**Benchtop screwdriving robot with two loading stations, on its own stand**

**Who and why**
- Small electronics and appliance assemblers, ordering from our catalogue. Hand-driven screws are slow, and nobody records their torque.
- One operator must be able to load one station while the other is worked on.

**Work**
- First job: straight parts 57 mm wide, 20 mm thick and up to 500 mm long, with M3 pan-head screws within 350 mm of one end.
- Later jobs: up to 140 mm wide. 8 kg of work per station.
- Torque 0.2 to 2 N m, set and recorded for each screw. Flag a screw that stands 0.5 mm proud.
- Placing repeats within 0.1 mm. At most 5 s a screw.

**Must fit**
- The usual screw presenter: 166 × 240 × 186 mm, pickup 96 mm above its base and 15 mm behind its front.
- 230 V, 700 W at most. Air at 0.5 to 0.6 MPa.

**Size and place**
- At most 1,250 mm wide, 1,400 deep and 1,750 high, with everything at the end of its travel. At most 190 kg.
- Work lies 900 to 1,150 mm above the floor. The machine rolls to its place, then stands firm.
- Dry indoor shop, 10 to 35 °C, two shifts.

**Safety**
- Emergency stop to ISO 13850. After a stop or a power failure nothing falls and no work comes loose.
- The buyer guards the cell.

**Volume and cost**
- 200 a year. Build cost at most 6,500 US dollars.

**Our shop**
- An ordinary automation builder with machining, sheet metal, welding, printing and wiring. Suppliers cast, mould, forge, stamp, extrude, cut and coat, and sell standard drives, guides and pneumatics.

---

**Two tables under one bridge**

Loading must not stop the machine, so I need two work positions and one driver that serves both. I consider a bridge that travels over two fixed stations. Columns, beam and head come to about 27 kg; at 3 m/s² that asks 27 × 3 = 81 N, plus some 15 N of friction. A 57 mm stepper on a belt gives about 85 N at speed, so this needs a larger drive, and the bridge sweeps over the operator's hands. A fixed bridge with two moving tables is lighter work: a loaded table is about 17.3 kg, which asks 52 + 15 = 67 N.

The head therefore moves in X and Z, and each table in Y. The tables stand 312 mm apart. X travels 500 mm, from 79 mm outboard of the left table's centre to 109 mm outboard of the right one's, so its travel spans the full 156 mm width of both. Y travels 400 mm. At home the bit stands over the end stop, and from there it reaches 399 mm of the work.

The presenter belongs midway between the tables, but it is 166 mm wide and the fixture plates leave only 88 mm. I stand it on four 20 mm posts. Their outer sides are 82 mm apart, so each plate passes with 3 mm to spare, under a shelf 108 mm above the deck.

The fixture plates are 750 mm long and travel 400 mm, a sweep of 1,150 mm that passes over both ends of the Y beds. Their undersides are 53 mm above the deck, too low for a 57 mm motor, so each Y motor hangs below the deck.

**Fast axes on belts, the upright one on a screw**

For 800 mm/s, a ball screw of 10 mm lead would turn at 4,800 rpm, far beyond a stepper's useful torque. A 16-tooth pulley of 5 mm pitch moves 80 mm a turn, so 600 rpm is enough. The motor gives about 1.1 N m there: 1.1 / 0.0127 = 86 N. Belts also cost less, and the same motor, pulley and idler serve X and both tables. The price is resolution: a full step is 80 / 200 = 0.4 mm, so the 0.1 mm target depends on microstepping and low friction.

The belt pulls 160 N on the pulley. A bracket with a second bearing holds the shaft's end, so the motor's own bearing is not left with all of it.

Z carries about 4 kg, which a torn belt would drop even with its motor braked. A 12 mm ball screw of 10 mm lead gives about 280 N at 200 mm/s, and a power-off brake holds it. From the top, the bit needs 142.4 mm to reach a seated screw and 3 mm more to lift its cushion. I choose 150 mm of travel, which leaves 4.6 mm for sunk holes.

Y and Z run on size 12 rails. X gets size 15, because the bit hangs 177 mm ahead of the rail seats. If all 114 N of the head acted there, the rails, 52 mm apart, would see 114 × 177 / 52 = 390 N, shared by two blocks each. That is small for blocks rated in kilonewtons. The X, Y and Z rails lie against milled edges.

**Driving and judging a screw**

A clutch driver is cheap, but it is set by hand and records nothing. I use a 400 W servo. Its 1.27 N m is short of 2 N m, so a 3:1 planetary reducer follows: 1.27 × 3 × 0.95 = 3.6 N m at 1,000 rpm.

The whole spindle floats 8 mm on its own short rail. Its weight, about 33 N, gives most of the thrust; the spring adds 8 N at 3 mm of lift. A seated screw lifts the spindle by 3 mm and an optical sensor trips at 3.4 mm, so it catches a screw standing 0.4 mm proud.

A sleeve round the bit holds the screw by suction. At 0.6 bar below atmosphere, the 5.1 mm throat gives 0.06 × 20.4 = 1.2 N, against about 0.01 N for the screw. The sleeve can shift 0.75 mm each way in its arm, centres itself on the bit, and is then locked by its nut.

**Holding long, narrow parts**

Two walls 58 mm apart guide the 57 mm work and take the screw's torque. Ledges 50 mm apart carry its edges. The walls alone would leave 58 − 57 = 1 mm of play, so two spring plungers in the inboard wall press the work against the outboard one. Their balls stand 1.5 mm proud, and the work pushes them in by 0.5 mm. At 15 N each they give 30 N, where a steel part of 4.5 kg needs 0.2 × 44 = 9 N to slide. About the work's end at the stop they hold 15 × (49 + 199) / 1,000 = 3.7 N m, against the screw's 2 N m. Two air clamps press one plate down. At 0.5 MPa each 25 mm piston gives 245 N; the lever's arms are 14 and 75 mm to the middle of the work, so 46 N arrives there, 92 N from the pair. Screws under the plate can't be reached, so each job needs its own plate.

The clamp valves close all their ports when unpowered, so the clamps stay as they are. The stop button ramps the axes down in 800 / 3,000 = 0.27 s and drops the Z brake. After 0.5 s a relay cuts the drives by their enable and torque-off inputs and by a contactor.

**What each piece is made from**

The base sides, columns, beam, Y beds, covers and chain troughs are long pieces of constant section. At 200 machines a year I extrude them in 6063: ledges, ducts and channels come with the section, and milling is left for rail seats and holes. Cut from solid, they would cost hours of machining. The columns bolt to the outside of the base, which keeps 726 mm clear between them. Two dowels in every bridge joint keep X square to Y.

Saddles, carriage, head plates and bearing seats are short and precise, so they are milled from 6061. The 10 mm fixture plates are routed from phenolic laminate; each weighs about 2.4 kg where aluminium would weigh 4.5. The Z housing, the X back cover and the rear panel are laser-cut sheet. The X motor's hood is printed in PA12, as 200 a year don't repay a mould.

The stand is welded from 40 × 40 × 2 mm tube. When one loaded table starts, its 52 N sways four legs by 52 × 498³ / (4 × 12 × 205,000 × 69,000) = 0.009 mm. Levelling feet lift the castors 2.5 mm clear of the floor.

Loose on its rubber feet, the robot could slide off while it is rolled, so four brackets bolt the base's sides to the stand's top rails. A jolt of 1 g on the robot's 120 kg gives 120 × 9.81 = 1,180 N, or 295 N a bracket, 40 mm above its foot. Bent from 6 mm steel, 30 mm wide but 24 mm at its foot's tapped hole, it sees 295 × 40 / 144 = 82 N/mm² of the 235 it can take; 3 mm steel would see 328. Upright slots let the rubber feet settle under the whole robot before the side screws are tightened.

**Wires, air and building order**

Electrics lie on one plate in the base, which draws out forward once the front is off. The loom climbs a duct in the left column and reaches the head through a chain on top of the bridge. A chain outboard of each table carries clamp air and the switch lead. The pendant hangs behind the bridge, 28 mm beyond the right clamp's farthest point.

The stand comes first, then the base with its electrics and the four brackets, whose side screws stay loose, then the deck with both Y modules. Fixtures, presenter and columns follow. The bridge is built up with its head and lowered onto the columns' dowels; the X chain, screen and pendant come last. Then the full weight is on the rubber feet, and the brackets' side screws are tightened.

**Check against the brief**

- Loading during work: met, with two independent tables.
- First job: not shown for every screw. The fixture takes 57 × 20 × 500 mm, and the bit reaches 399 mm from the stop, except under the press plate and close beside it. That plate lies 136 to 291 mm from the stop, so the buyer must be asked for the screw places, and the plate cut to clear them.
- Later jobs 140 mm wide: missed on the inboard side. At this work height the 90 mm wide Z slide comes down beside the 166 mm presenter, so the bit must stay 83 + 45 = 128 mm from the machine's middle. That is only 28 mm inboard of a table's centre, enough for the first job but not for 70 mm.
- 8 kg a station: met; 67 N needed, 85 N available.
- Torque: the spindle gives 3.6 N m. The small bit's tip at 2 N m, the accuracy at 0.2 N m and the recording of each value are to be tested.
- Proud screw: 0.4 mm by the sensor's setting; to be tested. Work or heads 0.1 mm low use up the margin, so their spread must be worked out first.
- Repeat within 0.1 mm: to be tested. Sideways the plungers take up the 1 mm of play, as their balls stand 1.5 mm proud. Lengthwise the operator pushes the work to the end stop by hand; how well that repeats is to be tested. So are the axes: X and Y have no encoders, so a lost step shows only at the next homing.
- 5 s a screw: to be tested. Moves and 16 turns of an M3 add up to about 3.1 s, before settling.
- Presenter: met. Its tray takes 166 × 240 mm, and the pickup lies under the bit, 100 mm down of Z's 150.
- 230 V, 700 W: to be tested. The other table can move while the spindle drives. Supplies and servo are rated 350 + 100 + 400 = 850 W, so the controller must limit what runs together; that limit is still to be set.
- Air: met; at 0.5 MPa the clamps' 92 N and the work's 78 N give 0.2 × 170 = 34 N of friction, against 8 × 3 = 24 N as a table starts.
- Size: met as drawn, about 1,136 wide with screen and gauge, 1,232 deep with a table fully back, 1,578 high. The wider machine of point 1 below is still to be checked.
- Mass: to be weighed. The estimate is 166 kg, and 84 mm more of deck, panels, beam and stand (point 1 below) adds about 8 kg, which leaves 16 kg of the 190.
- Work height: met, 1,020 mm.
- Rolls and stands firm: to be tested. The stand has castors and levelling feet, and the robot is bolted to it by four brackets that bear 82 of their 235 N/mm² in a jolt of 1 g.
- Two shifts in a dry shop: to be tested. Only covers and the blocks' wipers keep dirt out. The base's heat at 35 °C and the life of belts, ball screw and bearings aren't worked out yet, and must be before release.
- Stop: missed for one loose screw, and for the work in a power failure. The brake holds Z and the closed valves hold the clamps, but the vacuum valve loses its power too, so a screw held at the nozzle can fall. In a power failure nothing brakes a table: from 800 mm/s it coasts up to 17.3 × 0.8² / (2 × 15) = 0.37 m, and can hit its buffers. They stop it within 7 mm, at up to 0.8² / (2 × 0.007) = 46 m/s², while 34 N of friction holds 8 kg of work only to about 4 m/s². The work then slides forward, so the fixture needs a front stop (point 3 below). Conformity to ISO 13850, and how long the trapped air lasts, are to be tested.
- Cost: not costed; quotes must show the 6,500 dollars before release. Belts, shared drive parts, steppers and extrusions serve it.

Some tight places remain. The Z reserve is only 4.6 mm, and the Y belt lug passes 1.25 mm over the bed's screw heads.

**To be done next**

None of these points is in the model that follows, and all hold up its release:

1. Move each table 128 + 70 − 156 = 42 mm outward, plus clearance, and give the wide jobs their own fixtures, with clamps and chains set farther out. X travel, base, bridge and stand grow by 84 mm, to about 1,220 of the 1,250 mm allowed; a layout must show that the clearance and the chains still fit.
2. Fit the nozzle's tip with a light spring that grips the screw's head without air or current; the push this needs at the presenter is to be tested.
3. Give each fixture a front stop, set to the work's length, so that the work can't slide forward when its table hits the buffers.

design.py (build123d, millimetres) builds the pieces and their assembly, and ends with product, the parts list, where each made piece names the folder of its shop programs. Its other words: bodies: what moves as one, the first standing still; joins: how the copies of a body hold; joints: a tree, each at 0 in the pose drawn; stops: copies that meet at the end of a range; loops: pins that close a linkage; couples: gears, screws, belts and cables; springs: their two ends; cables: drawn only; order: each copy with the way it comes from, and how far; show: about six seconds of the product at work; carries: the load of its use; yearly: how many are made in a year; spec: the ratings, loads, sizes and flows of such a product; drives: what moves each axis; tools: tool points with their payload; tolerances: datums, sizes and fits that matter, by piece. Part 1 of 6:

FILE: design.py
"""Twin-table gantry screwdriving robot with a servo spindle, two rail fixtures and its stand."""

import math
from functools import cache
from typing import NamedTuple

from build123d import *


UP, DOWN, LEFT, RIGHT, FRONT, BACK = (0, 0, 1), (0, 0, -1), (-1, 0, 0), (1, 0, 0), (0, -1, 0), (0, 1, 0)
SIDES = (-1, 1)
CUT = Mode.SUBTRACT

# ISO metric screws: pitch, clearance hole, counterbore, cap head, button head, key, nut (across flats, height)
PITCH = {3: 0.5, 4: 0.7, 5: 0.8, 6: 1, 8: 1.25}
CLEARANCE = {3: 3.4, 4: 4.5, 5: 5.5, 6: 6.6}
COUNTERBORE = {3: 6.5, 4: 7.5, 5: 9.5, 6: 11}
CAP_HEAD = {3: 5.5, 4: 7, 5: 8.5, 6: 10}
BUTTON_HEAD = {3: 5.7, 4: 7.6, 5: 9.5, 6: 10.5}
KEY = {3: 2, 4: 2.5, 5: 3, 6: 4}
NUT = {4: (7, 3.2), 5: (8, 4.7), 8: (13, 4), 10: (16, 5), 12: (18, 6), 16: (19, 3), 19: (22, 3)}
STANDOFF_D, CLINCH = 4.2, {3: (4.2, 6.3, 1.5), 4: (5.4, 7.9, 2)}  # self-clinching nuts: shank, body, height
STANDARD = {"cap": "ISO4762", "button": "ISO7380", "sunk": "ISO10642", "set": "ISO4026", "hexagon": "ISO4017"}
DOWEL_D, DOWEL_TIGHT, DOWEL_FREE, DOWEL_CORE = 5, 4.98, 5.02, 4.8


class Screws(NamedTuple):
    """A pattern of screws: the way they point, the points under their heads, and the grip before the thread begins."""

    kind: str
    m: int
    length: int
    way: tuple
    at: list
    grip: float

    def moved(self, *places):
        way = tuple(round(v, 9) for v in (places[0] * Pos(self.way)).position - places[0].position)
        return self._replace(way=way, at=[tuple((place * Pos(p)).position) for place in places for p in self.at])


class Dowels(NamedTuple):
    """Pins across a joint: the way into the piece that they are pressed into, and their middles in the joint's face."""

    length: int
    way: tuple
    at: list


class Guide(NamedTuple):
    """A profile rail and its block, to the catalogue."""

    rail_w: float
    rail_h: float
    pitch: float
    m: int
    seat: float
    height: float
    block_w: float
    block_l: float
    holes: tuple
    depth: float


def pm(half, middle=0):
    return (middle - half, middle + half)


def row(count, pitch, middle=0):
    return tuple(middle + (k - (count - 1) / 2) * pitch for k in range(count))


def grid(*axes):
    points = [()]
    for values in axes:
        points = [(*p, v) for p in points for v in (values if isinstance(values, (tuple, list)) else (values,))]
    return points


def facing(origin, x_dir, z_dir):
    return Plane(origin=origin, x_dir=x_dir, z_dir=z_dir).location


def rail_holes(guide, length):
    return row(int((length - 15) // guide.pitch) + 1, guide.pitch)


def rail_screws(guide, length, screw):
    return Screws("cap", guide.m, screw, DOWN, grid(0, rail_holes(guide, length), guide.seat), guide.seat)


def block_screws(guide, screw, grip):
    return Screws("cap", guide.m, screw, DOWN, grid(pm(guide.holes[0] / 2), pm(guide.holes[1] / 2), guide.height + grip), grip)


# ---- Stand: origin on the floor, under its middle
STAND_W, STAND_D, STAND_H, STAND_LOW = 810, 1080, 700, 120
STAND_X, STAND_Y = 47, 472
TUBE, TUBE_WALL, TUBE_R, TOP_T = 40, 2, 4, 2
LEG_L = STAND_H - TOP_T - STAND_LOW
LEG_X, LEG_Y = (STAND_W - TUBE) / 2, (STAND_D - TUBE) / 2
PLUG_T, PLUG_PLAY, CASTER_PLATE, CASTER_Y = 16, 0.5, (44, 104, 8), 375
WHEEL_D, WHEEL_DROP, CASTER_TRAIL = 75, 72, 32
CASTER_SWIVEL = (190, -100, 60, 110)
CASTER_SCREWS = Screws("button", 6, 10, UP, grid(pm(14), pm(42), -3), 3)

# ---- Base: origin in the middle of the front, level with the deck
BASE_W, BASE_D, BASE_H, FOOT_H = 730, 980, 115, 20
DECK_Z = STAND_H + FOOT_H + BASE_H
PANEL_T, BRACKET_T, DECK_T, WEB_T = 2, 3, 10, 10
SIDE_X = BASE_W / 2 - PANEL_T
DECK_X, LEDGE_X, T_SLOT_X = 326, 308, 345
EDGE_X = (DECK_X + LEDGE_X) / 2
SLOPE, FRONT_D, FRONT_WALL, STEP_Z, STEP_D = 42, 72, 4, -83, 9
REAR_Y = BASE_D - PANEL_T
FEET = grid(pm(EDGE_X), (120, 880))  # the left soles stay 22 inside the stand's edge
RIB, RIB_Y = (610, 20, 30), (380, 640)
PLATE_T = 5  # the electrical plate lies on the sides' flanges, and draws out once the front is off
PLATE_Z = WEB_T - BASE_H + PLATE_T
EDGE_Y = row(5, 190, 535)
DECK_SCREWS = Screws("sunk", 5, 20, DOWN, grid(pm(EDGE_X), EDGE_Y, 0), DECK_T)
FLOOR_SCREWS = Screws("button", 4, 8, UP, grid(pm(EDGE_X), EDGE_Y[::2], -BASE_H), PANEL_T)
RIB_SCREWS = Screws("sunk", 5, 20, DOWN, grid((-250, -70, 70, 250), 0, DECK_T), DECK_T)
CAP_SCREWS = Screws("button", 4, 10, LEFT, [(BASE_W / 2, y, z) for y, z in ((5, -45), (5, -78), (14, -110), (88, -28), (88, -95))], PANEL_T)
REAR_SCREWS = Screws("button", 4, 10, FRONT, grid(pm(SIDE_X - WEB_T / 2), BASE_D, (-25, -95)) + grid(pm(80), BASE_D, -DECK_T / 2), PANEL_T)
PLATE_SCREWS = Screws("button", 4, 12, DOWN, grid(pm(EDGE_X), 141, PLATE_Z), PLATE_T)
# Four brackets hold the base on the stand: their feet are screwed on through the top side rails, from below
HOLD_T, HOLD_W, HOLD_H, HOLD_SPAN, HOLD_Z = 6, 30, 52, 190, -95
HOLD_SIDE_SCREWS = Screws("button", 6, 16, LEFT, grid(SIDE_X + HOLD_T, pm(HOLD_SPAN, STAND_Y), HOLD_Z), HOLD_T)
HOLD_FOOT_SCREWS = Screws("cap", 6, 50, UP, grid(pm(LEG_X), pm(HOLD_SPAN), STAND_H - TOP_T - TUBE), TUBE + TOP_T)

# ---- Controls: the keypad and buttons lie in the plane of the slope
KEYPAD_X, KEYPAD, KEYPAD_FOIL, KEYPAD_WINDOW = -232, (160, 50), (143, 44), (140, 38)
BUTTONS, BUTTON_D = grid(row(3, 51), -2), 19
STOP_X, STOP_D = 297, 22
START_X, START_Y, START_BOX, START_HALF = 325, 92, 72, 32
KEYPAD_SCREWS = Screws("button", 3, 8, DOWN, grid(pm(76), pm(21), 3), 3)
START_SCREWS = Screws("button", 4, 10, DOWN, grid(pm(START_X - 22), pm(15, START_Y + 7), 3), 3)
INLET_AT, PENDANT_SOCKET_AT, REGULATOR_AT, AIR_HOLE = (170, -66), (400, -62), (830, -42), (915, -42)
INLET_SCREWS = Screws("button", 3, 10, DOWN, grid(pm(33), 0, 3), 3)
D_SUB, D_SUB_SHELL, JACK_POST = (39.1, 12.5, 1), (24.7, 7.9), 6  # IEC 60807-3 shell A (DA-15), holes 33.3 apart
D_SUB_SCREWS = Screws("post", 3, 8, DOWN, grid(pm(33.3 / 2), 0, D_SUB[2]), D_SUB[2])
PLUG_SCREWS = Screws("cap", 3, 12, DOWN, [(x, y, z + JACK_POST + 8) for x, y, z in D_SUB_SCREWS.at], 8)
REGULATOR_SCREWS = Screws("cap", 4, 12, DOWN, grid(pm(28), 15, 3), 3)
FAN_T, FAN_Z, SOCKETS, BUZZER_AT, SOCKET_D = 25, -60, grid((75, 235), -55), (275, -55), 16
FAN_SCREWS = Screws("button", 4, 35, FRONT, grid(pm(35.75), BASE_D, pm(35.75, FAN_Z)), PANEL_T)

# ---- Electrics on the plate: size, places
UNITS = {
    "Motor supply": ((115, 215, 30), [(215, 450)]),
    "Logic supply": ((97, 129, 30), [(80, 400)]),
    "Controller": ((200, 120, 30), [(-150, 250)]),
    "Stepper driver": ((76, 118, 30), grid(row(4, 85, -115), 720)),
    "Servo drive": ((135, 160, 45), [(200, 720)]),
    "Valve manifold": ((70, 80, 25), [(70, 560)]),
    "Ejector": ((22, 80, 30), [(-30, 560)]),
}
TERMINAL_H = 5
EXHAUSTS, EXHAUST_D, EXHAUST_PITCH = grid(pm(15), 12), 9.7, 0.907  # the manifold's two exhaust ports, ISO 228 G1/8
UNIT_SCREWS = Screws("button", 4, 8, DOWN, [(x, y + s * (size[1] / 2 + 6), PLATE_Z + 2) for size, places in UNITS.values() for x, y in places for s in SIDES], 2)
DIN_AT, DIN_L, DIN_H = (165, 230), 210, 7.5  # EN 60715 top-hat rail, 35 x 7.5
DIN_UNITS = {"Safety relay": (95, (36, 90, 58)), "Contactor": (155, (45, 58, 58)), "Mains terminals": (230, (42, 48, 42))}
DIN_SCREWS = Screws("button", 4, 6, DOWN, grid(pm(97), 0, 1), 1)
EARTH_WASHER, EARTH_LUG_T = (4.3, 8, 0.5), 1  # DIN 6798 A: its teeth bite through the anodising
EARTH_SCREW = Screws("button", 4, 8, DOWN, [(0, 0, EARTH_WASHER[2] + EARTH_LUG_T)], EARTH_WASHER[2] + EARTH_LUG_T)
PLATE_EARTH, SIDE_EARTHS = Pos(280, 300, 0), [Pos(x, 960, WEB_T - BASE_H) for x in pm(EDGE_X)]
BOARD, BOARD_AT, BOARD_LIFT = (120, 70, 1.6), (-150, 470), 12
BOARD_PLUGS = {"J1": (-25, -27), "J2": (15, -27), **{f"J{k + 3}": (x, 27) for k, x in enumerate(row(6, 16))}}
BOARD_SCREWS = Screws("button", 3, 6, DOWN, grid(pm(BOARD[0] / 2 - 5), pm(BOARD[1] / 2 - 5), BOARD[2]), BOARD[2])

# ---- Parts that the axes share: y along the travel, z away from the bed
MGN9H = Guide(9, 6.5, 20, 3, 3, 10, 20, 39.9, (15, 16), 3)
MGN12H = Guide(12, 8, 25, 3, 3.5, 13, 27, 45.4, (20, 20), 3.5)
EGH15CA = Guide(15, 12.5, 60, 4, 7.2, 24, 34, 56.8, (26, 26), 6)
DATUM = 1.5  # each rail's seat is milled this deep, and the rail is pushed against the edge that this leaves
MOTOR, MOTOR_HOLES, MOTOR_PILOT, MOTOR_SHAFT = 57, 47.14, 38.1, 8  # NEMA 23
MOTOR_L, BRAKE_MOTOR_L, MOTOR_FLANGE = 76, 96, 5
MOTOR_PLATE = (78, 64, 6)
TEETH, BELT_PITCH, BELT_Z = 16, 5, (5, 20)  # HTD 5M, 15 wide
BELT_LEAD = TEETH * BELT_PITCH
Y_BELT_L, X_BELT_L = 1500, 1350  # cut from open belt; the two ends butt in the lug
Y_BELT_SPAN, X_BELT_SPAN = (Y_BELT_L - BELT_LEAD) / 2, (X_BELT_L - BELT_LEAD) / 2
BELT_IN, BELT_OUT, FLANGE_D, CHANNEL_Z = 12.15, 13.9, 29, 3
# A bracket on the motor plate bears the shaft's end: of the belt's 160 N, its bearing takes 116 N and the motor's 44 N
PULLEY_BRACKET_W, PULLEY_POST, PULLEY_BRACKET_Z = 30, (17.5, 29), (22.5, 29)
PULLEY_WAY, PULLEY_WAY_R, PULLEY_WAY_Y, SHAFT_L = (32, 51), 5.5, 7.5, 45
IDLER_BEARINGS, BEARING_SEAT = (4, 16), 15.99  # M7 for 688 bearings
JOURNAL, PIN_TOP = 7.99, 21.2  # 8 g6: the outer rings are pressed, and the inner ones slide on; the screw clamps the idler's pin, and leaves the bearings 0.2
LUG_L, LUG_HEEL, GRIP_T, BELT_SQUEEZE, TOOTH_GROOVE = 40, 26.5, 3, 0.2, 2.9  # the belt's teeth are 3.05 wide, and wedge in the grooves
GRIP_X, LUG_BACK = BELT_OUT - BELT_SQUEEZE, -8
FLAG_L, OVERRUN, GROMMET_D = 26, 4, 12
Z_BUFFER, Y_BUFFER, X_BUFFER, STUD_L = (10, 10, 4), (15, 15, 4), (20, 15, 6), 6  # diameter, height, thread
MOTOR_SCREWS = Screws("cap", 4, 10, UP, grid(pm(MOTOR_HOLES / 2), pm(MOTOR_HOLES / 2), -MOTOR_FLANGE), MOTOR_FLANGE)
TENSION_SCREWS = Screws("cap", 4, 14, UP, grid(pm(34), pm(13), 0), MOTOR_PLATE[2])
PULLEY_SCREWS, PULLEY_SCREW_TURNS = Screws("set", 4, 6, LEFT, [(9.5, 0, -0.5)], 0), [Rot(0, 0, 0), Rot(0, 0, -90)]  # in the hub, each on a flat of the shaft
GRIP_SCREWS = Screws("sunk", 3, 10, LEFT, grid(GRIP_X + GRIP_T, pm(10), 22.5), GRIP_X + GRIP_T - BELT_IN)
SENSOR_SCREWS = Screws("cap", 3, 8, DOWN, grid(pm(9.5), 0, 3), 3)
FLAG_SCREWS = Screws("button", 3, 6, BACK, grid((9, 16), -1, 0), 1)


def pulley_bracket_screws(foot, length):
    grip = length + 0.5 - MOTOR_PLATE[2]
    return Screws("cap", 4, length, DOWN, grid(pm(8), sum(PULLEY_POST) / 2, foot + grip), grip)


def stud(buffer):
    return Screws("set", buffer[2], STUD_L, DOWN, [(0, 0, 0)], 0)


# ---- Y modules: origin on the deck, on the module's centre line at the base's front
Y_X, Y_TRAVEL, Y_TABLE, Y_AHEAD = 156, 400, 440, 75  # home lies 75 ahead of the table's place, where the end stop comes under the bit
Y_HOME = Y_TABLE - Y_AHEAD
Y_MIDDLE = Y_HOME + Y_TRAVEL / 2
Y_W, Y_H, Y_END_T, Y_SPAN = 124, 33, 12, (68, 964)
Y_SEAT, RAIL_X, Y_RAIL_L, Y_BLOCK = 8, 30, 555, 40
Y_LAND, Y_KERB = Y_SEAT + DATUM, 52
Y_MOTOR, Y_LIP = 927, 12  # the cover's lips keep its sag to 0.3, of the 1.5 that it clears the saddle by
Y_IDLER = Y_MOTOR - Y_BELT_SPAN
SADDLE_L, SADDLE_W, SADDLE_T, SADDLE_TOP = 140, 150, 8, 41
SADDLE_Z = Y_SEAT + MGN12H.height
TABLE_W, TABLE_T = 156, 12
TABLE_TOP = SADDLE_TOP + TABLE_T
Y_RAILS = [Pos(x, Y_MIDDLE, Y_SEAT) for x in pm(RAIL_X)]
Y_BLOCKS = [Pos(p) for p in grid(pm(RAIL_X), pm(Y_BLOCK), Y_SEAT)]
# Two buffers at each end meet the saddle, and take a loaded table's 5.5 J within 7 mm, with the blocks still on their rails
BUFFER_BLOCK = (13, 32, 18)
Y_STOPS = [Pos(x, Y_MIDDLE, Y_LAND) * Rot(0, 0, a) * Pos(0, (Y_TRAVEL + SADDLE_L) / 2 + OVERRUN + Y_BUFFER[1], 0) for a in (0, 180) for x in pm(Y_KERB - 0.1 - BUFFER_BLOCK[0] / 2)]
ON_BUFFER_BLOCK = facing((0, 0, 12), RIGHT, FRONT)
BUFFER_BLOCK_SCREWS = Screws("cap", 5, 20, DOWN, [(0, 18, 11.5)], 11.5)
Y_MOUNT = Pos(0, Y_MOTOR, -DECK_T - MOTOR_PLATE[2])
Y_LUG = Pos(0, -(SADDLE_L + LUG_L) / 2, 0)
Y_LUG_BACK, Y_LUG_FOOT, Y_LUG_STEP = -9.5, 7, 21.5  # its foot passes over the bed's screws, and its step by the teeth of the belt's other strand
Y_FLAG = Pos(-RAIL_X - 1, -SADDLE_L / 2, SADDLE_Z + SADDLE_T / 2)
Y_SENSOR = Pos(-RAIL_X - 1, Y_HOME - SADDLE_L / 2 - 22, Y_LAND)
Y_LEAD_HOLE = (-RAIL_X - 1, Y_HOME - 115)
Y_DOWELS = grid(0, (150, 830))
Y_BED_SCREWS = Screws("button", 5, 12, DOWN, grid(0, (110, 270, 560, 720, 880), CHANNEL_Z), CHANNEL_Z)
Y_IDLER_SCREWS = Screws("button", 5, 30, DOWN, [(0, Y_IDLER, PIN_TOP)], PIN_TOP)
Y_BRACKET_SCREWS = pulley_bracket_screws(-DECK_T, 40)
Y_END_SCREWS = Screws("button", 4, 20, BACK, grid(pm(48), -Y_END_T, 5.5), Y_END_T)
Y_COVER_SCREWS = Screws("button", 3, 20, BACK, grid(pm(58), -Y_END_T, 29), Y_END_T)
Y_ENDS = [Pos(0, Y_SPAN[0], 0), Pos(0, Y_SPAN[1], 0) * Rot(0, 0, 180)]
Y_RAIL_SCREWS = rail_screws(MGN12H, Y_RAIL_L, 10).moved(*Y_RAILS)
SADDLE_SCREWS = block_screws(MGN12H, 8, 5).moved(*Y_BLOCKS)
Y_LUG_SCREWS = Screws("cap", 4, LUG_L + 10, BACK, grid((-6, 2), -LUG_L / 2, SADDLE_Z + SADDLE_T / 2), LUG_L)
TABLE_SCREWS = Screws("cap", 5, 16, DOWN, grid(pm(69.5), pm(55), SADDLE_TOP + 6), 6)

# ---- Fixtures: origin in the middle of the plate's top, +x outboard
FIXTURE = (224, 750, 10)
WALL_X, WALL_T, WALL_H = 34, 10, 120
WINDOWS_Y, WINDOW = (-323, -143, 143, 323), (36, 54)
LEDGE, LEDGE_TOP = (4, 744, 10), 102
END_STOP_Y, RECESS = 185, 2
CLAMP_X, CLAMP_Y, CLAMP, RISER_H = 89, (-102, 33), 40, 40
CLAMP_STROKE, LINK_X, LINK_Z, PIN_Z, LEVER_H = 14, -14, 57, 75, 14
CLAMP_RESERVE, CLAMP_EMPTY = 2, 0.5  # stroke left when the plate lies level on 20 mm work, and what it uses of that with no work
PRESS_Z, PRESS_T = RISER_H + PIN_Z + LEVER_H / 2, 10
PRESS_HALF = (CLAMP_Y[1] - CLAMP_Y[0]) / 2
PORT_X, PORT_Z, SWITCH_GROOVES = -29, (9, 30), (-1, 8)
WASHER = (6.4, 12, 1.6)  # ISO 7089
FIXTURE_SCREWS = Screws("button", 6, 20, DOWN, grid(pm(52), pm(43), TABLE_TOP + FIXTURE[2] + WASHER[2]), FIXTURE[2] + WASHER[2])
WALL_SCREWS = Screws("cap", 5, 20, UP, grid(0, (-360, -100, 100, 360), -FIXTURE[2]), FIXTURE[2])
LEDGE_SCREWS = Screws("sunk", 3, 12, RIGHT, grid(-WALL_T / 2 - LEDGE[0], row(4, 200), LEDGE_TOP - LEDGE[2] / 2), LEDGE[0])
END_STOP_SCREWS = Screws("sunk", 3, 10, DOWN, grid(pm(WALL_X), 0, 3), 3)
PLUNGER_Y, PLUNGER_Z, PLUNGER_L, BALL_D, BALL_PROUD = (-20, 130), 110, 16, 4.5, 1.5  # in the inboard walls; they press the work outboard
CLAMP_SCREWS = Screws("cap", 4, 80, DOWN, grid(pm(14), pm(14), CLAMP - 9), CLAMP - 9 + RISER_H)
PRESS_SCREWS = Screws("button", 4, 16, DOWN, grid((-30, -41), 0, PRESS_T), PRESS_T)

# ---- Energy chains: width, height, pitch
Y_CHAIN, Y_CHAIN_X, Y_BEND_Y, Y_CHAIN_END, Y_CHAIN_FIXED, Y_CHAIN_HOLE = (26, 15, 15), 134, 413, 123, 690, 715
TROUGH_T, Y_TROUGH_L, X_TROUGH_L = 3, 330, 600
Y_CHAIN_R = (TABLE_TOP - TROUGH_T) / 2
X_CHAIN, X_CHAIN_Y, X_CHAIN_R, X_BEND_X, X_CHAIN_FIXED = (40, 22, 20), 83, 68, 122, -210
CHAIN_WALL, LANDING, Y_FIXED_LINKS, Y_MOVING_LINKS, X_FIXED_LINKS = 2.5, 3, 2, 7, 13
CHAIN_SCREWS = Screws("sunk", 3, 6, DOWN, grid(7, pm(5), CHAIN_WALL), CHAIN_WALL)
FIXED_END_SCREWS = CHAIN_SCREWS._replace(length=10, grip=CHAIN_WALL + TROUGH_T)
TROUGH_SCREWS = Screws("sunk", 3, 8, DOWN, [(-40, 0, 0)], TROUGH_T)
TOW_SCREWS = Screws("button", 4, 12, UP, grid(98 - Y_CHAIN_X, pm(11), -BRACKET_T), BRACKET_T)

# ---- Bridge: origin in the middle of the front cover's face
BRIDGE_Y, BRIDGE_Z = 680, 414
COLUMN_W, COLUMN_Y, COLUMN_FOOT, COLUMN_GROOVE = 34, (10, 100), -100, 27
COLUMN_WEBS, DUCT_Y, DUCT_Z, DUCT_D = (19, 58), 81, -58, 27
DUCT_CLEARANCE = DUCT_D + 0.6  # the grommet sits in the side and passes freely into the column, which its dowels alone locate
COLUMN_X = SIDE_X + COLUMN_W / 2
BRIDGE_X = SIDE_X + COLUMN_W
BEAM_HALF, COVER_HALF = 49, 42
X_CHAIN_Z, Y_CHAIN_Z = BEAM_HALF + TROUGH_T + X_CHAIN[1] / 2, TROUGH_T + Y_CHAIN[1] / 2
COLUMN_TOP = BRIDGE_Z - BEAM_HALF
BEAM_LIP, X_SEAT, BEAM_FLOOR, BEAM_BACK = 20, 42, 66, 74
X_HOME, X_TRAVEL, X_RAIL_L, X_RAIL_X, X_RAIL_Z, X_BLOCK = -235, 500, 660, 25, 26, 29
X_LAND, SEAT_WALL = X_SEAT - DATUM, 10
X_MOTOR = 325
X_IDLER = X_MOTOR - X_BELT_SPAN
CARRIAGE_W, CARRIAGE_HALF, CARRIAGE_ARM, CARRIAGE_FACE = 116, 54, 11, -4
CARRIAGE_BACK = X_SEAT - EGH15CA.height
ARM_Z = CARRIAGE_HALF - CARRIAGE_ARM / 2


def along_x(x, y, z):
    return facing((x, y, z), DOWN, FRONT)


X_RAILS = [along_x(X_RAIL_X, X_SEAT, z) for z in pm(X_RAIL_Z)]
X_BLOCKS = [along_x(*p) for p in grid(pm(X_BLOCK), X_SEAT, pm(X_RAIL_Z))]
# A buffer on a spacer in each beam end meets the carriage 5 past its travel, and takes the head's 3.7 J within 7 mm
X_STOP_Y, X_SPACERS, SPACER_STUD = CARRIAGE_BACK - 4, (50, 20), 8
X_STOPS = [facing((s * SIDE_X, X_STOP_Y, 0), UP, (-s, 0, 0)) for s in SIDES]
X_MOUNT = along_x(X_MOTOR, BEAM_BACK + MOTOR_PLATE[2], 0)
X_LUG = along_x(0, BEAM_FLOOR + CHANNEL_Z, 0)
X_FLAG = along_x(-CARRIAGE_W / 2, CARRIAGE_BACK - 5, 31.5)
X_SENSOR = along_x(X_HOME - CARRIAGE_W / 2 - 22, X_LAND, 31.5)
X_LEAD_HOLE, X_CHAIN_HOLE, BEAM_SLOT = (-345, 31.5), (X_CHAIN_FIXED - 26, 85.5), (36, 22)
BEAM_EARTH = facing((-310, BEAM_BACK, -32), DOWN, BACK) * Rot(0, 0, 180)
# Two dowels in each of the bridge's joints keep X square to Y and the bit plumb
FOOT_DOWELS = Dowels(16, LEFT, [(-COLUMN_W / 2, y, z) for y, z in zip(COLUMN_WEBS, (-14, -74))])
TOP_DOWELS = Dowels(16, DOWN, [(x, y, -BEAM_HALF) for x, y in zip(pm(10), COLUMN_WEBS)])
BEAM_DOWELS = Dowels(16, LEFT, grid(-COLUMN_W / 2, BEAM_FLOOR + 4, pm(21)))
COLUMN_SCREWS = Screws("cap", 6, 35, LEFT, grid(25 - COLUMN_W / 2, COLUMN_WEBS, (-88, -30)), 25)
POST_SCREWS = Screws("cap", 6, 65, DOWN, grid(0, COLUMN_WEBS, 53 - BEAM_HALF), 53)
BEAM_SCREWS = Screws("cap", 5, 40, LEFT, grid(28 - COLUMN_W / 2, (X_SEAT + 5, BEAM_BACK - 5), pm(43)), 28)
X_COVER_SCREWS = Screws("sunk", 4, 10, BACK, grid(pm(BRIDGE_X - 8), 0, pm(21)), 3)
X_BACK_SCREWS = Screws("button", 3, 8, FRONT, grid((-350, -120, 120), COLUMN_Y[1] + PANEL_T, pm(43)), PANEL_T)
HOOD_SCREWS = Screws("button", 3, 12, FRONT, grid(pm(22), 3, pm(43)), 3 + PANEL_T)
X_IDLER_SCREWS = Screws("button", 5, 25, DOWN, [(0, X_IDLER, PIN_TOP)], PIN_TOP - CHANNEL_Z).moved(X_LUG)
X_BRACKET_FOOT = BEAM_FLOOR + CHANNEL_Z - BEAM_BACK
X_BRACKET_SCREWS = pulley_bracket_screws(X_BRACKET_FOOT, 35)
X_RAIL_SCREWS = rail_screws(EGH15CA, X_RAIL_L, 16).moved(*X_RAILS)
CARRIAGE_SCREWS = block_screws(EGH15CA, 10, 5.5).moved(*X_BLOCKS)
X_LUG_TOP = BEAM_FLOOR + CHANNEL_Z - CARRIAGE_BACK
X_LUG_SCREWS = Screws("cap", 4, 14, DOWN, grid(0, pm(8), X_LUG_TOP + 5.5), 5.5)

# ---- Head: origin on the bit's axis, level with the Z module's underside
BIT_Y, HEAD_Z = 545, 343
Z_TRAVEL = 150
Z_W, Z_BACK, Z_SEAT, Z_FLOOR, Z_BED = 100, BRIDGE_Y + CARRIAGE_FACE - BIT_Y, 90, 123, (8, 280)
SCREW_Y, SCREW_D, SCREW_LEAD = 100, 12, 10
Z_RAIL_L, Z_MOTOR_Z = 255, 290
NUT_BLOCK_Z, BEARING_BLOCK_Z, COUPLING_Z = (180, 210), (224, 246), (254, 279)
THRUST_W = 7
SLIDE_W, SLIDE_Z = 90, (90, 257)
SLIDE_Y = (Z_SEAT - MGN12H.height - 10, Z_SEAT - MGN12H.height)
FLOAT_W, FLOAT_Z, CUSHION = 66, (14, 160), 8
THRUST, PROUD = 3, 0.4  # a seated screw lifts the cushion by the first; one that stands proud by the second trips the height sensor
FLOAT_SENSOR_Z = FLOAT_Z[1] + FLAG_L - 2 + THRUST + PROUD
FLOAT_Y = (SLIDE_Y[0] - MGN12H.height - 10, SLIDE_Y[0] - MGN12H.height)
ROD_Y, SEAT_Z = sum(FLOAT_Y) / 2, (210, 222)
STOP_LUG_Y, STOP_LUG_Z = FLOAT_Y[1] - 4, 32  # the lug hooks round the float plate, and its leg lies in a step behind
BRACKET_W, BRACKET_Z, PILLAR, PILLAR_L = 72, (92, 112), 12, 53
SPIGOT_D, SPIGOT_L = 8, 2  # under each pillar
SERVO, SERVO_L, SERVO_CIRCLE, SERVO_PILOT, SERVO_SHAFT = 60, 114, 70, 50, 14  # 60 mm servo flange
SERVO_HOLE = SERVO_CIRCLE / 2 * math.cos(math.radians(45))
REDUCER_Z, REDUCER_L, REDUCTION = BRACKET_Z[1] + PILLAR_L, 86, 3
SERVO_Z = REDUCER_Z + REDUCER_L
BIT_D, BIT_L, BIT_TOP = 5, 150, REDUCER_Z - 30  # the tip hangs 14 below the nozzle's stop screw, which so clears the press plates
NOZZLE_LIFT, NOZZLE_Z, SLEEVE_L, VACUUM_Z = 12, 31, 35, -7
TIP_L, PORT_FLAT = 15, 6.8  # the nozzle's mouth lies 4 ahead of the bit
SLEEVE_FLOAT = 0.75  # the sleeve centres itself on the bit within this, before its nut locks it; the spindle strays 0.6 at most
NOZZLE_SEAT = FLOAT_Y[0] + 1
NOZZLE_ARM_Y = (NOZZLE_SEAT - MGN9H.height - 10, NOZZLE_SEAT - MGN9H.height)
NOZZLE_ARM_TOP = BRACKET_Z[0] - NOZZLE_LIFT
NOZZLE_SPRING_Y, NOZZLE_SPRING_Z, EAR_Z = sum(NOZZLE_ARM_Y) / 2, (62, 98), 72
CUSHION_SPRING_Z = FLOAT_Z[1] + NUT[4][1]  # it stands on the nut that locks its guide screw
CUSHION_SPRING = dict(wire=0.8, outer=7, active_coils=24, free_length=55, fitted_length=SEAT_Z[0] - CUSHION_SPRING_Z)
NOZZLE_SPRING = dict(wire=0.5, outer=6, active_coils=18, free_length=44, fitted_length=NOZZLE_SPRING_Z[1] - NOZZLE_SPRING_Z[0])
HOUSING_Y, HOUSING_Z, HOUSING_R, SKIN_T = (37, 148), (133, 400), 8, 1.5
HOUSING_X = Z_W / 2 + SKIN_T
FILTER_AT, TOW_AT, HEAD_SLOT = (78, 65, 359), (18, BRIDGE_Y + X_CHAIN_Y - BIT_Y, 301), (-33, 318)
TOW_T, SLOT = 4, (12, 30)
CONNECTORS, CONNECTOR_L = [(-76, 8, 238), (-84, 34, 238)], 66
TIES_Z, TIE_W = (12, 29), 3.6


def along_z(x, y, z):
    return facing((x, y, z), LEFT, FRONT)


Z_RAILS = [along_z(x, Z_SEAT, Z_BED[0] + 1 + Z_RAIL_L / 2) for x in pm(RAIL_X)]
Z_BLOCKS = [along_z(*p) for p in grid(pm(RAIL_X), Z_SEAT, (189, 235))]
CUSHION_RAIL_L, CUSHION_RAIL, CUSHION_BLOCK = 70, along_z(0, SLIDE_Y[0], 137), along_z(0, SLIDE_Y[0], 137)
NOZZLE_RAIL_L, NOZZLE_RAIL, NOZZLE_BLOCK = 75, along_z(0, NOZZLE_SEAT, 54), along_z(0, NOZZLE_SEAT, 58)
Z_FLAG, Z_SENSOR = along_z(35, SLIDE_Y[1] - 4, SLIDE_Z[1]), along_z(35, Z_SEAT, SLIDE_Z[1] + 16)
FLOAT_FLAG, FLOAT_SENSOR = along_z(-12, FLOAT_Y[1] - 4, FLOAT_Z[1]), along_z(-12, SLIDE_Y[0], FLOAT_SENSOR_Z)
Z_BUFFERS = [Pos(14, SCREW_Y, Z_BED[0]), Pos(10, SCREW_Y - 13, BEARING_BLOCK_Z[0]) * Rot(180, 0, 0)]  # they meet the nut and its block 4 past the travel
HEAD_ON_CARRIAGE = Pos(0, BIT_Y - BRIDGE_Y, HEAD_Z - BRIDGE_Z)
Z_DOWELS = grid(0, pm(ARM_Z, BRIDGE_Z - HEAD_Z))
Z_BED_SCREWS = Screws("cap", 5, 35, BACK, grid(pm(43), Z_BACK - 24, pm(ARM_Z, BRIDGE_Z - HEAD_Z)), 24)
Z_FOOT_SCREWS = Screws("sunk", 4, 16, UP, grid(pm(30), 116, 0), Z_BED[0])
Z_TOP_SCREWS = Screws("sunk", 5, 20, DOWN, grid(pm(39), (104, 122), Z_MOTOR_Z), Z_MOTOR_Z - Z_BED[1])
Z_MOTOR_SCREWS = Screws("cap", 4, 12, DOWN, grid(pm(MOTOR_HOLES / 2), pm(MOTOR_HOLES / 2, SCREW_Y), Z_MOTOR_Z + MOTOR_FLANGE), MOTOR_FLANGE)
Z_RAIL_SCREWS = rail_screws(MGN12H, Z_RAIL_L, 10).moved(*Z_RAILS)
SLIDE_SCREWS = block_screws(MGN12H, 10, 7).moved(*Z_BLOCKS)
BEARING_BLOCK_SCREWS = Screws("sunk", 5, 16, FRONT, grid(pm(13), Z_BACK, sum(BEARING_BLOCK_Z) / 2), Z_BACK - Z_FLOOR)
BEARING_CAP_SCREWS = Screws("button", 3, 8, DOWN, grid(pm(15.5), 0, PANEL_T), PANEL_T)
BALL_NUT_SCREWS = Screws("cap", 4, 16, UP, grid(pm(8), pm(14), -8), 8)
NUT_BLOCK_SCREWS = Screws("cap", 4, 12, BACK, grid(pm(10), SLIDE_Y[1] - 5, NUT_BLOCK_Z[1] - 8), 5)
COUPLING_SCREWS = Screws("set", 4, 8, LEFT, grid(11.5, 0, (6, 19)), 0)
CUSHION_RAIL_SCREWS = rail_screws(MGN12H, CUSHION_RAIL_L, 10).moved(CUSHION_RAIL)
FLOAT_SCREWS = block_screws(MGN12H, 10, 7).moved(CUSHION_BLOCK)
SEAT_SCREWS = Screws("cap", 4, 25, BACK, grid(pm(9), SLIDE_Y[0] - 17, sum(SEAT_Z) / 2), 17)
CUSHION_ROD = Screws("cap", 4, 70, DOWN, [(0, ROD_Y, SEAT_Z[1])], SEAT_Z[1] - FLOAT_Z[1])
CUSHION_STOP = Screws("hexagon", 4, 60, DOWN, [(20, ROD_Y, FLOAT_Z[1] + CUSHION + 60)], 6)
BRACKET_SCREWS = Screws("cap", 5, 16, FRONT, grid(pm(14), FLOAT_Y[0] + 4.5, sum(BRACKET_Z) / 2), 4.5)
BRACKET_DOWELS = Dowels(16, FRONT, grid(pm(26), FLOAT_Y[0], sum(BRACKET_Z) / 2))
PILLAR_SCREWS = Screws("cap", 5, 80, UP, grid(pm(SERVO_HOLE), pm(SERVO_HOLE), BRACKET_Z[0] + 12), 72)
SERVO_SCREWS = Screws("cap", 5, 16, DOWN, grid(pm(SERVO_HOLE), pm(SERVO_HOLE), 7), 7)
HUB_SCREWS = Screws("cap", 3, 10, BACK, [(-10.5, -3, 71)], 3)
HOLDER_SCREWS = Screws("set", 4, 5, BACK, [(0, -11, 17), (0, -11, 8), (0, -7, -15)], 0)
NOZZLE_RAIL_SCREWS = rail_screws(MGN9H, NOZZLE_RAIL_L, 10).moved(NOZZLE_RAIL)
NOZZLE_ARM_SCREWS = block_screws(MGN9H, 10, 7.5).moved(NOZZLE_BLOCK)
STOP_LUG_SCREWS = Screws("cap", 3, 8, BACK, grid((-28, -17), FLOAT_Y[0] + 3, STOP_LUG_Z), STOP_LUG_Y - FLOAT_Y[0] - 3)
NOZZLE_STOP = Screws("hexagon", 4, 70, UP, [(-28, NOZZLE_SPRING_Y, EAR_Z - 70)], 6)
Z_BACK_SCREWS = Screws("button", 4, 10, FRONT, grid(pm(32), Z_BACK + PANEL_T, (150, 255)), PANEL_T)
HOUSING_SCREWS = Screws("button", 3, 6, LEFT, grid(HOUSING_X, HOUSING_Y[1] - 5, (145, 330, 345, 378)), SKIN_T)
HEAD_TOW_SCREWS = Screws("button", 4, 8, FRONT, grid((16, 34), Z_BACK + PANEL_T + TOW_T, TOW_AT[2] + 22), TOW_T)
FILTER_SCREWS = Screws("button", 3, 8, LEFT, grid(HOUSING_X + BRACKET_T, (82, 95), FILTER_AT[2]), BRACKET_T)

# ---- Presenter: origin in the middle of its front lower edge
PRESENTER, PRESENTER_Y, PICK_Z = (166, 240, 186), BIT_Y - 15, 96
POST_D, POST_L, SHELF_T, TRAY_FLOOR, TRAY_H = 20, 108, 10, 9, 18
PRESENTER_Z = POST_L + SHELF_T + TRAY_FLOOR
POSTS = grid(pm(31), (55, 170))
PRESENTER_SIDE = [(0, 0), (PRESENTER[1], 0), (PRESENTER[1], PRESENTER[2], 5), (84, PRESENTER[2], 6), (70, PICK_Z), (0, PICK_Z - 5, 2)]
POST_FOOT_SCREWS = Screws("cap", 6, 20, UP, [(x, y, -PRESENTER_Z - DECK_T) for x, y in POSTS], DECK_T)
SHELF_SCREWS = Screws("sunk", 6, 20, DOWN, [(x, y, -TRAY_FLOOR) for x, y in POSTS], SHELF_T)
TRAY_BACK = PRESENTER[1] + 26  # the tray's tail takes two screws from above, so that it lifts off with the presenter
PRESENTER_SCREWS = Screws("sunk", 4, 16, UP, grid(pm(65), (25, 215), -TRAY_FLOOR), TRAY_FLOOR)
TRAY_SCREWS = Screws("button", 4, 25, DOWN, grid(pm(50), TRAY_BACK - 7, TRAY_H - TRAY_FLOOR), TRAY_H)
TRAY_STOP_SCREWS = Screws("button", 4, 20, DOWN, grid(pm(16), -13, 12 - TRAY_FLOOR), 12)

# ---- Touchscreen box (origin in the middle of its back) and pendant (in the middle of its top front edge)
SCREEN_BOX, SCREEN_AT = (284, 130, 212), (541, 0, -112)
SCREEN_CUT_OUT = (192, 138)
SCREEN_LEAD, SCREEN_ARM_T = (-115, -85), 5
SCREEN_SIDE_SCREWS = Screws("button", 3, 6, LEFT, grid(SCREEN_BOX[0] / 2, -13, pm(60)), SKIN_T)
SCREEN_FOOT_SCREWS = Screws("button", 4, 6, UP, [(0, -13, -SCREEN_BOX[2] / 2)], SKIN_T)
SCREEN_BACK_SCREWS = Screws("button", 4, 10, FRONT, grid((-100, 60), SCREEN_ARM_T, pm(40)), SCREEN_ARM_T)
SCREEN_ARM_SCREWS = Screws("cap", 5, 16, LEFT, grid(BRIDGE_X - SCREEN_AT[0] + SCREEN_ARM_T, COLUMN_WEBS, pm(40)), SCREEN_ARM_T)
PENDANT_AT, PENDANT_D = (305, 170, -54), 34  # set back behind the bridge, beyond the end of the right clamps' travel
CORD_D, CORD_OUTLET, CORD_DROP = 6, (-15, PENDANT_D / 2, -260), 19
HANGER_X, HANGER_Y, HANGER_Z = BRIDGE_X - PENDANT_AT[0], DUCT_Y - PENDANT_AT[1], (-98, -30)  # on the right column's outer face
HOOK_X, HOOK_Z, HOOK_LIP = (10, 35), CORD_OUTLET[2] - CORD_DROP - CORD_D / 2, 15  # carries the cord over and outboard of the table's chain and tubes
HANGER_SCREWS = Screws("button", 4, 8, LEFT, grid(HANGER_X + BRACKET_T, HANGER_Y, (-45, -85)), BRACKET_T)

# ---- Where the groups stand
STAND = Pos(STAND_X, STAND_Y, 0)
BASE = Pos(0, 0, DECK_Z)
ON_SLOPE = facing((0, SLOPE / 2, -SLOPE / 2), RIGHT, (0, -1, 1))
INLET = facing((SIDE_X, *INLET_AT), BACK, RIGHT)
PENDANT_SOCKET = facing((SIDE_X, *PENDANT_SOCKET_AT), BACK, RIGHT)
REGULATOR = facing((-SIDE_X, *REGULATOR_AT), FRONT, LEFT)
MODULES = [Pos(s * Y_X, 0, 0) for s in SIDES]
TABLES = [BASE * m * Pos(0, Y_TABLE, 0) for m in MODULES]
FIXTURES = [t * Pos(0, 0, TABLE_TOP + FIXTURE[2]) for t in TABLES]
OUTBOARD = [Rot(0, 0, 180), Rot(0, 0, 0)]
CLAMPS = [f * Pos(s * CLAMP_X, y, RISER_H) * turn for f, s, turn in zip(FIXTURES, SIDES, OUTBOARD) for y in CLAMP_Y]
BRIDGE = BASE * Pos(0, BRIDGE_Y, BRIDGE_Z)
CARRIAGE = BRIDGE * Pos(X_HOME, 0, 0)
HEAD = CARRIAGE * HEAD_ON_CARRIAGE
ON_POSTS = Pos(0, PRESENTER_Y, PRESENTER_Z)
SCREEN = BRIDGE * Pos(SCREEN_AT)
PENDANT = BRIDGE * Pos(PENDANT_AT)


# ======== Features. Each works on the part that is being built; a span is (from, to), or a width about zero.
AXES = {"x": (Plane.YZ, RIGHT), "y": (Plane.XZ, BACK), "z": (Plane.XY, UP)}
ORIGIN = [(0, 0)]


def ends(span):
    return tuple(sorted(span)) if isinstance(span, tuple) else pm(span / 2)


def push(sketch, axis, span, mode):
    (plane, way), (start, end) = AXES[axis], ends(span)
    extrude(Pos(Vector(way) * start) * (plane * sketch), end - start, dir=way, mode=mode)


def outline(points):
    """A closed outline; a third number rounds that corner."""
    with BuildSketch() as sketch:
        Polygon(*[p[:2] for p in points], align=None)
        for p in points:
            if len(p) > 2:
                fillet(sketch.vertices().sort_by_distance((*p[:2], 0))[0], p[2])
    return sketch.sketch


def both(half):
    """An outline that is symmetric about its upright, from its right half."""
    return [*half, *[(-p[0], *p[1:]) for p in reversed(half)]]


def over_and_under(half):
    return [*half, *[(p[0], -p[1], *p[2:]) for p in reversed(half)]]


def prism(axis, points, span, mode=Mode.ADD):
    push(outline(points), axis, span, mode)


def block(x, y, z, mode=Mode.ADD):
    spans = [ends(s) for s in (x, y, z)]
    with Locations(tuple(a for a, b in spans)):
        Box(*[b - a for a, b in spans], align=Align.MIN, mode=mode)


def pad(axis, centres, size, radius, span, mode=Mode.ADD):
    """Rectangles with round corners; slots, if the radius is half their width."""
    with BuildSketch() as sketch:
        with Locations(*centres):
            if radius == min(size) / 2:
                SlotOverall(max(size), min(size), rotation=0 if size[0] > size[1] else 90)
            elif radius:
                RectangleRounded(*size, radius)
            else:
                Rectangle(*size)
    push(sketch.sketch, axis, span, mode)


def rod(axis, centres, d, span, mode=Mode.ADD):
    with BuildSketch() as sketch:
        with Locations(*centres):
            Circle(d / 2)
    push(sketch.sketch, axis, span, mode)


def hexagon(flats, span, mode=Mode.ADD):
    with BuildSketch() as sketch:
        RegularPolygon(flats / 2, 6, major_radius=False)
    push(sketch.sketch, "z", span, mode)


def turned(points, mode=Mode.ADD):
    revolve(Plane.XZ * outline(points), Axis.Z, mode=mode)

def folded(axis, path, t, r, span):
    """A strip with square bends of inner radius r. The path is one face; the metal lies to its left."""
    ways = [(Vector(b) - Vector(a)).normalized() for a, b in zip(path, path[1:])]
    near, far = [], []
    for p, before, after in zip(path, [ways[0], *ways], [*ways, ways[-1]]):
        turn = round(before.cross(after).Z)
        out = before + after if turn else before
        near.append((*p, r + t * (turn > 0))[:2 + abs(turn)])
        far.append((p[0] - out.Y * t, p[1] + out.X * t, r + t * (turn < 0))[:2 + abs(turn)])
    prism(axis, near + far[::-1], span)


def drilled(screws, profile):
    """One hole of this half section (radius, depth from under the head) for each screw."""
    with BuildPart() as tool:
        turned(profile)
    with Locations(*[Plane(origin=p, z_dir=screws.way) for p in screws.at]):
        add(tool.part, mode=CUT)


def clear(screws, sink=0):
    """Clearance holes, with the head's countersink or a counterbore so deep."""
    r, grip = CLEARANCE[screws.m] / 2, screws.grip
    mouth = [(r, 0), (0, 0)]
    if screws.kind == "sunk":
        mouth = [(r, 1.12 * screws.m - r), (1.12 * screws.m, 0), (0, 0)]
    elif sink:
        mouth = [(r, 0), (COUNTERBORE[screws.m] / 2, 0), (COUNTERBORE[screws.m] / 2, -sink), (0, -sink)]
    drilled(screws, [(0, grip), (r, grip), *mouth])


def tap(screws, through=0):
    """Tapped holes: through a wall so thick, or blind, with two pitches past the tip and three more of core hole."""
    r, pitch, start = screws.m / 2, PITCH[screws.m], screws.grip
    if through:
        drilled(screws, [(0, start), (r, start), (r, start + through), (0, start + through)])
    else:
        end, core = screws.length + 2 * pitch, r - pitch / 2
        drilled(screws, [(0, start), (r, start), (r, end), (core, end), (core, end + 3 * pitch), (0, end + 3 * pitch + 0.6 * core)])


def clinch(screws, t):
    """Holes for self-clinching nuts, in sheet too thin to tap."""
    r, start = CLINCH[screws.m][0] / 2, screws.grip
    drilled(screws, [(0, start), (r, start), (r, start + t), (0, start + t)])


def ream(dowels, d, place=Pos(0, 0, 0), through=0):
    """Dowel holes: tight ones go the dowels' way, free ones against it; through a wall so thick, or blind, with the core hole 0.5 past the reamer."""
    r, core, depth = d / 2, DOWEL_CORE / 2, through or dowels.length / 2 + 2
    holes = Dowels(dowels.length, Vector(dowels.way) * (1 if d < DOWEL_D else -1), [(place * Pos(p)).position for p in dowels.at])
    floor = [(0, depth)] if through else [(core, depth), (core, depth + 0.5), (0, depth + 0.5 + 0.36 * core)]
    drilled(holes, [(0, 0), (r, 0), (r, depth), *floor])


def other_side(screws):
    return screws._replace(way=(-screws.way[0], *screws.way[1:]), at=[(-x, y, z) for x, y, z in screws.at])


def flat(screws):
    return [p[:2] for p in screws.at]


# ======== Standard parts
@cache
def make_screw(kind, m, length):
    r = m / 2
    head = {
        "cap": [(r, 0), (CAP_HEAD[m] / 2, 0), (CAP_HEAD[m] / 2, 0.9 * m), (0.45 * CAP_HEAD[m], m), (0, m)],
        "button": [(r, 0), (BUTTON_HEAD[m] / 2, 0), (BUTTON_HEAD[m] / 2, 0.12 * m), (0.38 * BUTTON_HEAD[m], 0.38 * m), (0.42 * m, 0.55 * m), (0, 0.55 * m)],
        "sunk": [(r, -0.62 * m), (1.12 * m, 0), (0, 0)],
    }.get(kind, [(r, 0), (0, 0)])
    with BuildPart() as part:
        turned([(0, -length), (r, -length), *head])
        if kind == "hexagon":
            hexagon(NUT[m][0], (0, 0.7 * m))
        else:
            hexagon(r if kind == "set" else KEY[m], (head[-1][1] - 0.4 * m, head[-1][1]), CUT)
    return part.part


def make_nut(m, size=None, nylon=False):
    flats, height = size or NUT[m]
    with BuildPart() as part:
        hexagon(flats, (0, height))
        if nylon:
            rod("z", ORIGIN, flats - 0.5, (height, height + 1.5))
        Hole(m / 2)
    return part.part


def make_clinch_nut(m):
    shank, body, height = CLINCH[m]
    with BuildPart() as part:
        turned([(m / 2, -0.9), (shank / 2, -0.9), (shank / 2, 0), (body / 2, 0), (body / 2, height), (m / 2, height)])
    return part.part


def make_ring(bore, outside, width):
    """A bearing's ring, a standoff, or the envelope of a coil spring."""
    with BuildPart() as part:
        rod("z", ORIGIN, outside, (0, width))
        Hole(bore / 2)
    return part.part


def make_dowel(d, length):
    with BuildPart() as part:
        rod("z", ORIGIN, d, (0, length))
        chamfer(part.edges().filter_by(GeomType.CIRCLE), 0.4)
    return part.part


# ======== Stand
def square_tube(axis, span):
    pad(axis, ORIGIN, (TUBE, TUBE), TUBE_R, span)
    pad(axis, ORIGIN, (TUBE - 2 * TUBE_WALL,) * 2, TUBE_R - TUBE_WALL, span, CUT)


def make_stand_leg():
    with BuildPart() as part:
        square_tube("z", (0, LEG_L))
    return part.part


def stand_rail(length):
    with BuildPart() as part:
        square_tube("x", length)
        rod("z", ORIGIN, 4.5, (-TUBE, 0), CUT)  # vent for welding
    return part.part


def make_stand_cross_rail():
    return stand_rail(STAND_W - 2 * TUBE)


def make_stand_side_rail():
    with BuildPart() as part:
        add(stand_rail(STAND_D - 2 * TUBE))
        rod("z", grid(pm(HOLD_SPAN), 0), CLEARANCE[6], TUBE, CUT)  # for the brackets' screws; the lower rails are drilled alike
    return part.part


def make_stand_top():
    with BuildPart() as part:
        pad("z", ORIGIN, (STAND_W - 4, STAND_D - 4), TUBE_R, (0, TOP_T))
        rod("z", grid(pm(LEG_X), pm(HOLD_SPAN)), CLEARANCE[6], (0, TOP_T), CUT)
    return part.part


def stand_bracket(hole):
    """An angle with its foot toward +x, tapped so far from its corner; its slot lets the rubber feet settle."""
    d = CLEARANCE[6]
    with BuildPart() as part:
        folded("y", [(0, HOLD_H), (0, 0), (hole + 13, 0)], HOLD_T, HOLD_T, HOLD_W)
        pad("x", [(0, HOLD_Z + DECK_Z - STAND_H)], (d, d + 4), d / 2, (0, HOLD_T), CUT)
        tap(HOLD_FOOT_SCREWS._replace(at=[(hole, 0, -HOLD_FOOT_SCREWS.grip)]), HOLD_T)
    return part.part


def make_left_stand_bracket():  # its foot reaches under the base
    return stand_bracket(STAND_X - LEG_X + SIDE_X + HOLD_T)


def make_right_stand_bracket():
    return stand_bracket(STAND_X + LEG_X - SIDE_X)


def make_leg_plug():
    with BuildPart() as part:
        pad("z", [(PLUG_PLAY / 2,) * 2], (TUBE - 2 * TUBE_WALL - PLUG_PLAY,) * 2, 3, (0, PLUG_T))  # lies in one corner of the tube for welding
        Hole(16 / 2)  # M16
    return part.part


def make_caster_plate():
    with BuildPart() as part:
        pad("z", ORIGIN, CASTER_PLATE[:2], 3, (0, CASTER_PLATE[2]))
        tap(CASTER_SCREWS, CASTER_PLATE[2])
    return part.part


def make_caster_top():
    with BuildPart() as part:
        pad("z", ORIGIN, (42, 100), 6, (-3, 0))
        rod("z", ORIGIN, 56, (-12, -3))
        clear(CASTER_SCREWS)
    return part.part


def make_caster_fork():
    with BuildPart() as part:
        prism("y", [(-24, -14), (28, -14), (CASTER_TRAIL + 14, -WHEEL_DROP - 10, 8), (CASTER_TRAIL - 10, -WHEEL_DROP - 10, 8)], 38)
        block(200, 32, (-100, -18), CUT)
        rod("z", ORIGIN, 60, (-18, -12))
        rod("y", [(CASTER_TRAIL, -WHEEL_DROP)], 10, 46)
    return part.part


def make_caster_wheel():
    with BuildPart() as part:
        turned([(5.05, -15.8), (12, -15.8), (12, -8), (27, -8), (29, -14), (WHEEL_D / 2, -14, 6), (WHEEL_D / 2, 14, 6), (29, 14), (27, 8), (12, 8), (12, 15.8), (5.05, 15.8)])
    return part.part


def make_levelling_pad():
    with BuildPart() as part:
        turned([(0, 0), (44, 0), (44, 10, 3), (21, 30), (0, 30)])
    return part.part


def make_levelling_stem():
    with BuildPart() as part:
        turned([(0, 30), (19, 30), (19, 33), (8, 33), (8, 150), (0, 150)])
        hexagon(22, (33, 46))
    return part.part


# ======== Base
FRONT_OUTLINE = [(SLOPE, 0), (0, -SLOPE), (0, STEP_Z), (STEP_D, STEP_Z), (STEP_D, -BASE_H)]


def front_profile():
    w = FRONT_WALL
    inside = [(FRONT_D, w - BASE_H), (22, w - BASE_H), (18, -105), (STEP_D + w, -103), (STEP_D + w, -76), (9, -73), (w, -71), (w, -52), (10, -49), (10, -42), (8, -39.7),
              (SLOPE + 1.7, -w), (FRONT_D - w, -w), (FRONT_D - w, -DECK_T), (FRONT_D, -DECK_T)]  # with three screw bosses
    with BuildPart() as part:
        prism("x", [(FRONT_D, 0), *[(*p, 1) for p in FRONT_OUTLINE], (FRONT_D, -BASE_H), *inside], 2 * SIDE_X)
    return part.part


def make_base_front():
    with BuildPart() as openings:
        pad("z", [(KEYPAD_X, 0)], KEYPAD_WINDOW, 4, (-FRONT_WALL - 0.1, 1))
        rod("z", BUTTONS, BUTTON_D + 0.3, (-FRONT_WALL - 0.1, 1))
        rod("z", [(STOP_X, 0)], STOP_D + 0.3, (-FRONT_WALL - 0.1, 1))  # IEC 60947-5-1 mounting hole
    with BuildPart() as part:
        add(front_profile())
        add(ON_SLOPE * openings.part, mode=CUT)
        tap(KEYPAD_SCREWS.moved(ON_SLOPE * Pos(KEYPAD_X, 0, 0)), FRONT_WALL + 0.1)
        tap(CAP_SCREWS)
        tap(other_side(CAP_SCREWS))
    return part.part


def make_front_cap():
    with BuildPart() as part:
        prism("x", [(100, 0, 2), *[(*p, 1) for p in FRONT_OUTLINE], (100, -BASE_H, 2)], PANEL_T)
        clear(CAP_SCREWS.moved(Pos(PANEL_T / 2 - BASE_W / 2, 0, 0)))
    return part.part
